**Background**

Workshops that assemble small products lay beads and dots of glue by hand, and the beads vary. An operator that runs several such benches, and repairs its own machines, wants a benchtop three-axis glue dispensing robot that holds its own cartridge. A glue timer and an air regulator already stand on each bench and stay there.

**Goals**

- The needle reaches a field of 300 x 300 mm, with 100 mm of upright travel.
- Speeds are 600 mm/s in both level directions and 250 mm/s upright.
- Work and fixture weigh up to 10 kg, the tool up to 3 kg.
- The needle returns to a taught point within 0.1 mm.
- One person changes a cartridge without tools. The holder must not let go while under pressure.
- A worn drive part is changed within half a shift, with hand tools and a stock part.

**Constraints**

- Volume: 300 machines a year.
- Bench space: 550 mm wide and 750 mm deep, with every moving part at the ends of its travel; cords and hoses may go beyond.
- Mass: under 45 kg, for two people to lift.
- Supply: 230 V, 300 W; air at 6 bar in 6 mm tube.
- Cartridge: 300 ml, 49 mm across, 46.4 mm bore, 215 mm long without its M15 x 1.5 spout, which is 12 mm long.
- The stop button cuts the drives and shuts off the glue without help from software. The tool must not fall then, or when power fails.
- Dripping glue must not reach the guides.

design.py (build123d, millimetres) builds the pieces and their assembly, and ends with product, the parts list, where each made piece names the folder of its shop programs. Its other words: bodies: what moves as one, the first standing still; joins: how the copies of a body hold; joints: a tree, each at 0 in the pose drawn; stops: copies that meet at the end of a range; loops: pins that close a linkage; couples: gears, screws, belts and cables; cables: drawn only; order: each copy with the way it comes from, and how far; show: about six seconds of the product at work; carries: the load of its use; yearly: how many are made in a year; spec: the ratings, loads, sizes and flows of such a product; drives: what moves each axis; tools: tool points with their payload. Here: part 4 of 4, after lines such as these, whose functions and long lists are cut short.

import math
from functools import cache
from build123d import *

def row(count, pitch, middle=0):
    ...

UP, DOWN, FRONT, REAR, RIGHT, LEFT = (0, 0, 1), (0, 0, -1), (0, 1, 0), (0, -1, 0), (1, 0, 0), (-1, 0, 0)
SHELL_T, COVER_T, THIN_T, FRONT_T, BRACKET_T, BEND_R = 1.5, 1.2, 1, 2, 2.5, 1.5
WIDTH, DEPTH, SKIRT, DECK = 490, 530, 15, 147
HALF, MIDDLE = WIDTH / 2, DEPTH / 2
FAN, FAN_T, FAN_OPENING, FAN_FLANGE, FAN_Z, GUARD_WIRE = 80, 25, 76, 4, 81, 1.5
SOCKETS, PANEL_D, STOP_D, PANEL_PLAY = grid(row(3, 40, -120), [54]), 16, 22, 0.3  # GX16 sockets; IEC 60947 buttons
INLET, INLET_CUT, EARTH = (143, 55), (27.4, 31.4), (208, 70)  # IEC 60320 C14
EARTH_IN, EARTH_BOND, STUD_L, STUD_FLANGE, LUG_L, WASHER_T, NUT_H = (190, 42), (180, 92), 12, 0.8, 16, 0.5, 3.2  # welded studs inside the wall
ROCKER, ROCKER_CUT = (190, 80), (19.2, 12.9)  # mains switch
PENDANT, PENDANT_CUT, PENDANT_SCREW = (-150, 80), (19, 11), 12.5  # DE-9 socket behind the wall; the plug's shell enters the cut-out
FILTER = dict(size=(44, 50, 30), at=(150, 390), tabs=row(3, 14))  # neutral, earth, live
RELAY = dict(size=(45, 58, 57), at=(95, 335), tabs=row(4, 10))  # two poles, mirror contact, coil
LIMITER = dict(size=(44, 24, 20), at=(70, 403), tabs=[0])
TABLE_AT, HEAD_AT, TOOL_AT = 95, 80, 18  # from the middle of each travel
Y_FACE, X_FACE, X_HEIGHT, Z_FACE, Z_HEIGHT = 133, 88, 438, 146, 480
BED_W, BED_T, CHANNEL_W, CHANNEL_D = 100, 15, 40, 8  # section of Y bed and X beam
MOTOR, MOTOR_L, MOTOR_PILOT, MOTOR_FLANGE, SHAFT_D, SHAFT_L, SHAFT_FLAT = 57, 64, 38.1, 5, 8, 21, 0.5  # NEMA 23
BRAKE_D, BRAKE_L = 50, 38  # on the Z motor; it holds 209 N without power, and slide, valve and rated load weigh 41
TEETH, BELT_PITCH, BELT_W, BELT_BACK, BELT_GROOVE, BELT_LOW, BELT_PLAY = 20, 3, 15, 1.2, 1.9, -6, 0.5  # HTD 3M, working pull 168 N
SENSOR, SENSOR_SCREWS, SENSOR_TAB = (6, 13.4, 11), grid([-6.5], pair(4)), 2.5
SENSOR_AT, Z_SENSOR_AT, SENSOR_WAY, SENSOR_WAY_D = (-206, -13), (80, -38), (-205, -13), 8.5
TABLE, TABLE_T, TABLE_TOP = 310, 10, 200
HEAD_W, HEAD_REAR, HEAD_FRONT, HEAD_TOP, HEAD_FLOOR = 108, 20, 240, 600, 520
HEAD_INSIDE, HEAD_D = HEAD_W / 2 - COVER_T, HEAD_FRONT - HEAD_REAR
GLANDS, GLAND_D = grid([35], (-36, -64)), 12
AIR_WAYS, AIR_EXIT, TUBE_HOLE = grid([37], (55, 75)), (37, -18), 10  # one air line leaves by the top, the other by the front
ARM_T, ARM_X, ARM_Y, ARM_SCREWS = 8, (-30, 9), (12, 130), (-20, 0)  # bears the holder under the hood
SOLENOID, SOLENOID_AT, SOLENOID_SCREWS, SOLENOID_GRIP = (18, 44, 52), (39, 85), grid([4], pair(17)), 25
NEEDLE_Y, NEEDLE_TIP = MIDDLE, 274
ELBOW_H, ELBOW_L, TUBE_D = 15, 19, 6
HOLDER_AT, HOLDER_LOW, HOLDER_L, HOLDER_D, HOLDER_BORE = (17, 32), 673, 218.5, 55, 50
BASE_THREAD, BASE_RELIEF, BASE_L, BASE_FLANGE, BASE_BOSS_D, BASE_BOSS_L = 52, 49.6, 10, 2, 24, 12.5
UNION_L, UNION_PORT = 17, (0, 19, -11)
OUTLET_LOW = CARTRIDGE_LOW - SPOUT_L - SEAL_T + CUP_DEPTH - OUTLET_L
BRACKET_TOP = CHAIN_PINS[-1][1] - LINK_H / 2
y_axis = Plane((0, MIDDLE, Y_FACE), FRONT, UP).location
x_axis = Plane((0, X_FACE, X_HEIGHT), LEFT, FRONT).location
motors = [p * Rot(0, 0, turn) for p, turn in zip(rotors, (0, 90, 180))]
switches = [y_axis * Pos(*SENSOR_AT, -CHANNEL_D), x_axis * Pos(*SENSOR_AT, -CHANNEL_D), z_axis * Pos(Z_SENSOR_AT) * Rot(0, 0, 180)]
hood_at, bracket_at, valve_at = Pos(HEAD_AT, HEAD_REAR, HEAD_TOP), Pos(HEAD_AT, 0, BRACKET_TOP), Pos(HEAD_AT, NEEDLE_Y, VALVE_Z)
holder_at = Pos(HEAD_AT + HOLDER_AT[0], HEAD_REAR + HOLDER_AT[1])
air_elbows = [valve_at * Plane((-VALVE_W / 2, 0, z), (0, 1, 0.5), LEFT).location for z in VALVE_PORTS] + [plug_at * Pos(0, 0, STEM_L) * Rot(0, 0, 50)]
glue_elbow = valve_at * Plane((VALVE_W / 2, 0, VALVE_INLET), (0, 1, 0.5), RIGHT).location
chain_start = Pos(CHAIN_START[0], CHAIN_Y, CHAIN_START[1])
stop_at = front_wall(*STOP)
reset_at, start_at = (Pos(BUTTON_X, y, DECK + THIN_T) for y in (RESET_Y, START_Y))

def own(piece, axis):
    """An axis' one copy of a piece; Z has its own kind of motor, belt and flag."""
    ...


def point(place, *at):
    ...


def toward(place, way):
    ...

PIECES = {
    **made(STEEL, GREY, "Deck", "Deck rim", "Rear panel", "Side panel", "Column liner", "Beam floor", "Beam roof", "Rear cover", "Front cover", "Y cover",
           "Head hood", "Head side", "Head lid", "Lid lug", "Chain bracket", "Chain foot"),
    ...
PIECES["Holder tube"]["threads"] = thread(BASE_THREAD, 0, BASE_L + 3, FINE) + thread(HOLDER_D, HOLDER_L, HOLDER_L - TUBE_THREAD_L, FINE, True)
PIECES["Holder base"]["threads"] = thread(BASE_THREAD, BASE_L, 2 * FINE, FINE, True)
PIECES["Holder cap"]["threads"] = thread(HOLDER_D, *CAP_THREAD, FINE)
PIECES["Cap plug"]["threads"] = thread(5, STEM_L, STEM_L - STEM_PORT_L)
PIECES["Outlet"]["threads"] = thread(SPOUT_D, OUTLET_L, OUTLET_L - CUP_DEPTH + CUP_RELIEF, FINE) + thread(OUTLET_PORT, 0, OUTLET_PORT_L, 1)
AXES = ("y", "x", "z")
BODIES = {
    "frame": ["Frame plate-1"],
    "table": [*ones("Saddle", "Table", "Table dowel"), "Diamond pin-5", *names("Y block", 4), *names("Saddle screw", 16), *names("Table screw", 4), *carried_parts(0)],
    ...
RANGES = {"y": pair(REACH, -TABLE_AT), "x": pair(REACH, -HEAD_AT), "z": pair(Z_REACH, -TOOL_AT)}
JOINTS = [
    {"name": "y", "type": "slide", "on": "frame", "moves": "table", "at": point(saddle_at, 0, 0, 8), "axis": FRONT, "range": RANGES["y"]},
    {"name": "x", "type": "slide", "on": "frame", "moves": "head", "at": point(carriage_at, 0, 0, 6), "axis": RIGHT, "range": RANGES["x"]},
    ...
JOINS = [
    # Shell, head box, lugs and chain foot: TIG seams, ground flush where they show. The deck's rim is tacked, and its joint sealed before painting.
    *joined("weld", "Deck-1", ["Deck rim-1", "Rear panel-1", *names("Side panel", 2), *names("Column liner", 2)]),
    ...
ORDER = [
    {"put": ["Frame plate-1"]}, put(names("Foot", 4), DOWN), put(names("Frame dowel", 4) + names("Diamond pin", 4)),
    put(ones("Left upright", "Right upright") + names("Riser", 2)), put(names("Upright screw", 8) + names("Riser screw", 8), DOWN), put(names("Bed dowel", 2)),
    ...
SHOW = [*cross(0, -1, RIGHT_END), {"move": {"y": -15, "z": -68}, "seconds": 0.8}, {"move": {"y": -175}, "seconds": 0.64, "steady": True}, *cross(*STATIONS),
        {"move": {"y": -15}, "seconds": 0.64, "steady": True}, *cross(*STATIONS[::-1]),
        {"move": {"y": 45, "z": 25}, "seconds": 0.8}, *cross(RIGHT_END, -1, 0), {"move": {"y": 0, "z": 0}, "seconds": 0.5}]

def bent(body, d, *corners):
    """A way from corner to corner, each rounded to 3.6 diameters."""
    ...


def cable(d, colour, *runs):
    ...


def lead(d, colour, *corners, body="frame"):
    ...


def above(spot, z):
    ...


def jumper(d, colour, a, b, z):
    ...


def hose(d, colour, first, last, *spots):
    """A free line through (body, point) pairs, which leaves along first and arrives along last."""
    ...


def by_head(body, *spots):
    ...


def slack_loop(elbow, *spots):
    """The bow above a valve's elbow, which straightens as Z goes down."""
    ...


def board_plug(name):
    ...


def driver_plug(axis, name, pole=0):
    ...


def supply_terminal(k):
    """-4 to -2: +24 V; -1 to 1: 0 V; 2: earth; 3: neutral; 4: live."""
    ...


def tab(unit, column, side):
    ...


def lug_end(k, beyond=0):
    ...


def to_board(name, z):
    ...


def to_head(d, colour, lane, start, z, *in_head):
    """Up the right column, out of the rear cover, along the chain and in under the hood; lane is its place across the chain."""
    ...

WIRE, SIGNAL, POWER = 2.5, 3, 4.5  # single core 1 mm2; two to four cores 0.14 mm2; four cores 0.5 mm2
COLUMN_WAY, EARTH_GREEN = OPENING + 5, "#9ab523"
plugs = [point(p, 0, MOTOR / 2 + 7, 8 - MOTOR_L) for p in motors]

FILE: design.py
z_plug, brake_plug = point(motors[2], 0, MOTOR / 2 + 3.5, 2 - MOTOR_L), point(motors[2], 0, -BRAKE_D / 2 - 3, 24 - MOTOR_L - BRAKE_L)
y_home, x_home = (point(axis, *SENSOR_WAY, -CHANNEL_D) for axis in (y_axis, x_axis))
air_out = [[point(hood_at, x, y, z) for z in (BRACKET_TOP + SOLENOID[2] - HEAD_TOP, -2)] for x, y in AIR_WAYS]
air_in = [[point(hood_at, x, y, z) for y in (SOLENOID_AT[1] - SOLENOID[1] / 2 - HEAD_REAR, -11, -24)] for x, z in GLANDS]
air_exit = [point(hood_at, AIR_EXIT[0], HEAD_D + y, AIR_EXIT[1]) for y in (-20, 3)]
under_hood, beside_head = HEAD_TOP - COVER_T - ARM_T / 2, HEAD_AT + HEAD_W / 2 + 6

# Rails
#   Mains 230 V, 1.5 A at most: inlet with T4A fuse, switch in the live core, filter, power supply.
#   Earth: inlet to its own welded stud; from the shell's second stud one lead each to tray, supply and filter.
#   24 V, 14.6 A: power supply. Logic, coils and brake, 0.8 A: fused at 1.5 A on the motion board, which makes 5 V (drivers' inputs) and 3.3 V (controller).
#   24 V to the drives, 3 x 3 A: through both poles of the relay in series and the inrush limiter (24 A at most) to each driver, in 1 mm2.
# Loads
#   Y, X and Z motor, 3 A: drivers 1, 2 and 3 (4.2 A), four cores each; X up the left column, Z up the right one and through the chain.
#   Z brake, 0.2 A: its own output of the board, two cores through the chain. It is lifted only while the drivers hold, and dropped when the supply sags under 21 V.
#   Drivers: step, direction and enable from the board. Home switches: three cores each to the board; no encoders.
#   Stop button: one closed contact feeds the relay's coil, the brake, the solenoid and the trigger, the second the drivers' step inputs; either stops the axes without the controller.
#   The third lies between the timer's purge key, which comes in on two cores of the trigger's cable, and the solenoid's plug on the board.
#   The board senses the button and the relay's mirror contact, and takes a reset only if both poles have opened.
#   Start, reset, foot switch, spare I/O, trigger and pendant: one cable each to the board. Fan, 0.08 A: board. Solenoid, 0.1 A: board, through the chain.
#   The board's plugs are keyed by series and pin count: only leads of the same pin-out share a plug.
CABLES = [
    lead(WIRE, "brown", (INLET[0] + 7, 27, INLET[1]), (INLET[0] + 7, 56, INLET[1]), (208, 56, INLET[1]), (208, 400, INLET[1]), (ROCKER[0] + 2.5, 470, ROCKER[1]), (ROCKER[0] + 2.5, DEPTH - 17, ROCKER[1])),
    lead(WIRE, "brown", (ROCKER[0] - 2.5, DEPTH - 17, ROCKER[1]), (ROCKER[0] - 2.5, 480, ROCKER[1]), above(tab(FILTER, 2, 1), 88), tab(FILTER, 2, 1)),
    lead(WIRE, "blue", (INLET[0] - 7, 27, INLET[1]), (INLET[0] - 7, 60, INLET[1]), (204, 60, INLET[1]), (204, 380, INLET[1]), (170, 425, 95), above(tab(FILTER, 0, 1), 95), tab(FILTER, 0, 1)),
    *[jumper(WIRE, colour, tab(FILTER, column, -1), supply_terminal(k), 84) for colour, column, k in (("brown", 2, 4), ("blue", 0, 3))],
    lead(WIRE, EARTH_GREEN, (INLET[0], 27, INLET[1]), (INLET[0], 44, INLET[1] - 4), (lug_end(0, 10)[0], 44, EARTH_IN[1]), lug_end(0, 10), lug_end(0)),
    lead(WIRE, EARTH_GREEN, lug_end(1), lug_end(1, 10), above(lug_end(4, 10), lug_end(1, 10)[2]), lug_end(4, 10), lug_end(4)),
    *[lead(WIRE, EARTH_GREEN, lug_end(k), lug_end(k, 10), above(end, EARTH_BOND[1]), end) for k, end in ((2, supply_terminal(2)), (3, tab(FILTER, 1, -1)))],
    jumper(WIRE, "red", supply_terminal(-3), tab(RELAY, 0, -1), 97),
    *[jumper(WIRE, "red", tab(RELAY, pole, 1), tab(LIMITER, 0, side), 97) for pole, side in ((0, -1), (1, 1))],
    *[jumper(WIRE, "red", tab(RELAY, 1, -1), driver_plug(k, "power", 1), 101) for k in range(3)],
    *[jumper(WIRE, "black", supply_terminal(k - 1), driver_plug(k, "power", -1), 74) for k in range(3)],
    *[jumper(WIRE, colour, supply_terminal(k), point(Pos(board_plug("power")), x, 0, 0), z) for colour, k, x, z in (("red", -4, -2.5, 79), ("black", -1, 2.5, 82))],
    *[jumper(1.5, "orange", point(Pos(board_plug("relay")), 1.25 * side, 0, 0), tab(RELAY, 3, side), 106) for side in (-1, 1)],
    *[jumper(1.5, "orange", point(Pos(board_plug("mirror")), 0, side, 0), tab(RELAY, 2, side), 108) for side in (-1, 1)],
    *[jumper(SIGNAL, "grey", board_plug(f"{a} driver"), driver_plug(k, "signal"), 87 + 4 * k) for k, a in enumerate(AXES)],
    lead(POWER, "black", driver_plug(0, "motor"), above(driver_plug(0, "motor"), 100), (-60, 380, 100), (-60, *plugs[0][1:]), plugs[0]),
    lead(POWER, "black", driver_plug(1, "motor"), above(driver_plug(1, "motor"), 112), (-COLUMN_WAY, 12, 112), (-COLUMN_WAY, 12, 397), (-130, 12, 397), (-130, *plugs[1][1:]), plugs[1]),
    to_head(POWER, "black", 1.6, driver_plug(2, "motor"), 110, (z_plug[0], 48, BRACKET_TOP + 4), (z_plug[0], z_plug[1] + 6, BRACKET_TOP + 4), (z_plug[0], z_plug[1] + 6, z_plug[2] - 8)),
    lead(SIGNAL, "grey", y_home, above(y_home, 99), *to_board("y home", 99)),
    lead(SIGNAL, "grey", x_home, (x_home[0], 54, x_home[2]), (COLUMN_WAY, 54, 400), (COLUMN_WAY, 54, 100), *to_board("x home", 100)),
    to_head(SIGNAL, "#28407a", 5.7, board_plug("z home"), 104, (HEAD_AT - 48, 36, BRACKET_TOP + 4), (HEAD_AT - 48, 60, under_hood), (HEAD_AT - 43, Z_FACE + 9, under_hood), point(switches[2], -SENSOR[0] / 2, 5, 9)),
    to_head(SIGNAL, "#28407a", -2.4, board_plug("brake"), 104, (brake_plug[0], 42, BRACKET_TOP + 16), (brake_plug[0], 42, brake_plug[2]), brake_plug),
    to_head(SIGNAL, "#28407a", -5.7, board_plug("solenoid"), 104, point(bracket_at, 24, 60, 7), point(bracket_at, 24, 100, 34), point(bracket_at, 31, 118, 34)),
    lead(SIGNAL, "black", (0.5 - FAN / 2, 14, FAN_Z), (-70, 14, FAN_Z), (-70, 80, FAN_Z), *to_board("fan", FAN_Z)),
    *[lead(SIGNAL, "grey", (x, 14, z), *way, *to_board(name, 70)) for name, (x, z) in zip(("foot", "spare", "trigger"), SOCKETS)
      for way in [[(x, 28, z), (x - 25, 28, z)] if name == "spare" else [(x, 70, z)]]],
    lead(SIGNAL, "grey", (PENDANT[0], DEPTH - 14, PENDANT[1]), *to_board("pendant", PENDANT[1])),
    *[jumper(1.5, "orange", point(p, 0, 4 * side, -long), point(Pos(board_plug(name)), 0, side, 0), z) for side in (-1, 1)
      for name, p, long, z in (("reset", reset_at, 28, 95), ("start", start_at, 28, 70))],
    *[lead(1.5, "orange", pin, (pin[0], pad[1], pin[2]), above(pad, pin[2]), pad)
      for pin, pad in zip([point(stop_at, 0, v, -44) for v in row(6, 3)], [point(Pos(board_plug("stop")), 0, v, 0) for v in row(7, 2.5)[1:]])],

    hose(7, "black", REAR, (-0.8, -1, 0), ("frame", (INLET[0], 14, INLET[1] + 4)), ("frame", (INLET[0], -44, INLET[1] + 4)), ("frame", (INLET[0] - 14, -92, 31)), ("frame", (INLET[0] - 42, -140, 3.5)), ("frame", (INLET[0] - 85, -195, 3.5))),
    hose(6, "#a08080", REAR, REAR, ("frame", (SOCKETS[2][0], -40, SOCKETS[2][1])), ("frame", (SOCKETS[2][0], -160, 50)), ("frame", (SOCKETS[2][0] + 25, -270, 3))),
    # Air, 6 bar in polyurethane tube, from the regulator on the bench: supply and exhaust of the solenoid, its two lines to the valve's cylinder, and the regulated line to the cartridge.
    hose(TUBE_D, "black", REAR, RIGHT, *[("head", p) for p in air_in[0]], ("head", (HEAD_AT + 84, -60, 501)), ("frame", (218, -90, 268)), ("frame", (230, -95, 60)), ("frame", (285, -95, 3))),
    hose(TUBE_D, "black", REAR, RIGHT, *[("head", p) for p in air_in[1]], ("head", (HEAD_AT + 54, -52, 504)), ("frame", (222, -80, 310)), ("frame", (262, -80, 60)), ("frame", (320, -80, 3))),
    hose(TUBE_D, "black", UP, toward(air_elbows[0], LEFT), *[("head", p) for p in air_out[0]],
         *by_head("head", (36, 104, 624), (15, 205, 630), (-8, 275, 611), (-14, 325, 570), (-20, 368, 490)), *slack_loop(air_elbows[0], (-27, 345, 425))),
    cable(TUBE_D, "black", bent("head", TUBE_D, air_out[1][0], above(air_out[1][0], under_hood), (air_exit[0][0], 175, under_hood), *air_exit),
          hose(TUBE_D, "black", FRONT, toward(air_elbows[1], LEFT), ("head", air_exit[1]), *by_head("head", (34, 312, 566), (10, 376, 498)), *slack_loop(air_elbows[1], (-14, 345, 455)))["through"][1:]),
    hose(TUBE_D, "black", toward(air_elbows[2], RIGHT), RIGHT, ("head", point(air_elbows[2], ELBOW_L, 0, ELBOW_H)), ("head", (beside_head, 104, 860)),
         ("head", (beside_head, 104, 600)), ("head", (beside_head, 65, 548)), ("head", (beside_head, 10, 532)), ("head", (beside_head, -36, 470)),
         ("frame", (167, -36, 230)), ("frame", (215, -36, 150)), ("frame", (270, -40, 60)), ("frame", (325, -45, 3))),
    # Glue: black PTFE tube 6 x 4, in the open from the outlet over the head to the valve, in bends of 40 or more; two nuts free it.
    hose(TUBE_D, "black", FRONT, toward(glue_elbow, LEFT), ("head", point(holder_at * Pos(0, 0, OUTLET_LOW), *UNION_PORT)),
         *by_head("head", (26, 205, 616), (20, 300, 585), (24, 380, 465)), *slack_loop(glue_elbow, (28, 350, 380))),
]

product = {
    "name": "Benchtop glue dispensing robot 300 x 300 x 100",
    "yearly": 300,
    "pieces": PIECES,
    "bodies": BODIES,
    "joins": JOINS,
    "joints": JOINTS,
    "stops": [{"joint": joint, "at": RANGES[joint][end], "between": [runner, buffer]} for joint, end, runner, buffer in (
        ("y", 0, "Saddle-1", "Bumper-1"), ("y", 1, "Saddle-1", "Bumper-2"), ("x", 1, "X carriage-1", "Bumper-3"), ("x", 0, "X carriage-1", "Bumper-4"),
        ("z", 0, "Z slide-1", "Buffer-1"), ("z", 1, "Z slide-1", "Buffer-2"))],
    "couples": [*[{"follows": f"{a} rotor", "drive": a, "ratio": hand * 360 / (TEETH * BELT_PITCH), "between": [own("Pulley", k), own("Belt anchor", k)], "belt": own("Belt", k)}
                  for k, (a, hand) in enumerate(zip(AXES, (-1, 1, 1)))],
                *[{"follows": f"{a} idler", "drive": f"{a} rotor", "between": [own("Idler", k), own("Pulley", k)], "belt": own("Belt", k)} for k, a in enumerate(AXES)]],
    # Peak: holding torque over the pulley's pitch radius. Rated: the limit of the controller's ramps, which spares the motors' shafts; at top speed 78 would be left.
    "drives": [{"joint": a, "by": [own("Motor", k), own("Rotor", k)], "rated": pull, "peak": 157, "speed": speed, "brake": a == "z"} for k, (a, pull, speed) in enumerate(zip(AXES, (40, 40, 60), (600, 600, 250)))],
    "tools": [{"on": "Needle-1", "at": [HEAD_AT, NEEDLE_Y, NEEDLE_TIP], "payload_kg": 3}, {"on": "Table-1", "at": [0, MIDDLE + TABLE_AT, TABLE_TOP], "payload_kg": 10}],
    "loops": [{"between": ["link 1", "frame"], "at": point(chain_start, 0, 0, 0), "axis": FRONT}],
    "cables": CABLES,
    "order": ORDER,
    "show": SHOW,
    "carries": [{"on": ["Table-1"], "newtons": 100}, {"on": ["Tool plate-1"], "newtons": 30}],
    "spec": {"grams": 38000,
             "size": [WIDTH, None, None], "volts": 230, "watts": 300, "loads": [{"in": "Holder cap-1", "bar": 6}],
             "flows": [{"of": "glue", "bar": 6, "in": point(holder_at, 0, 0, HOLDER_LOW + BASE_L - 2), "out": point(holder_at * Pos(0, -2, OUTLET_LOW), *UNION_PORT), "bore": 3}]},
}
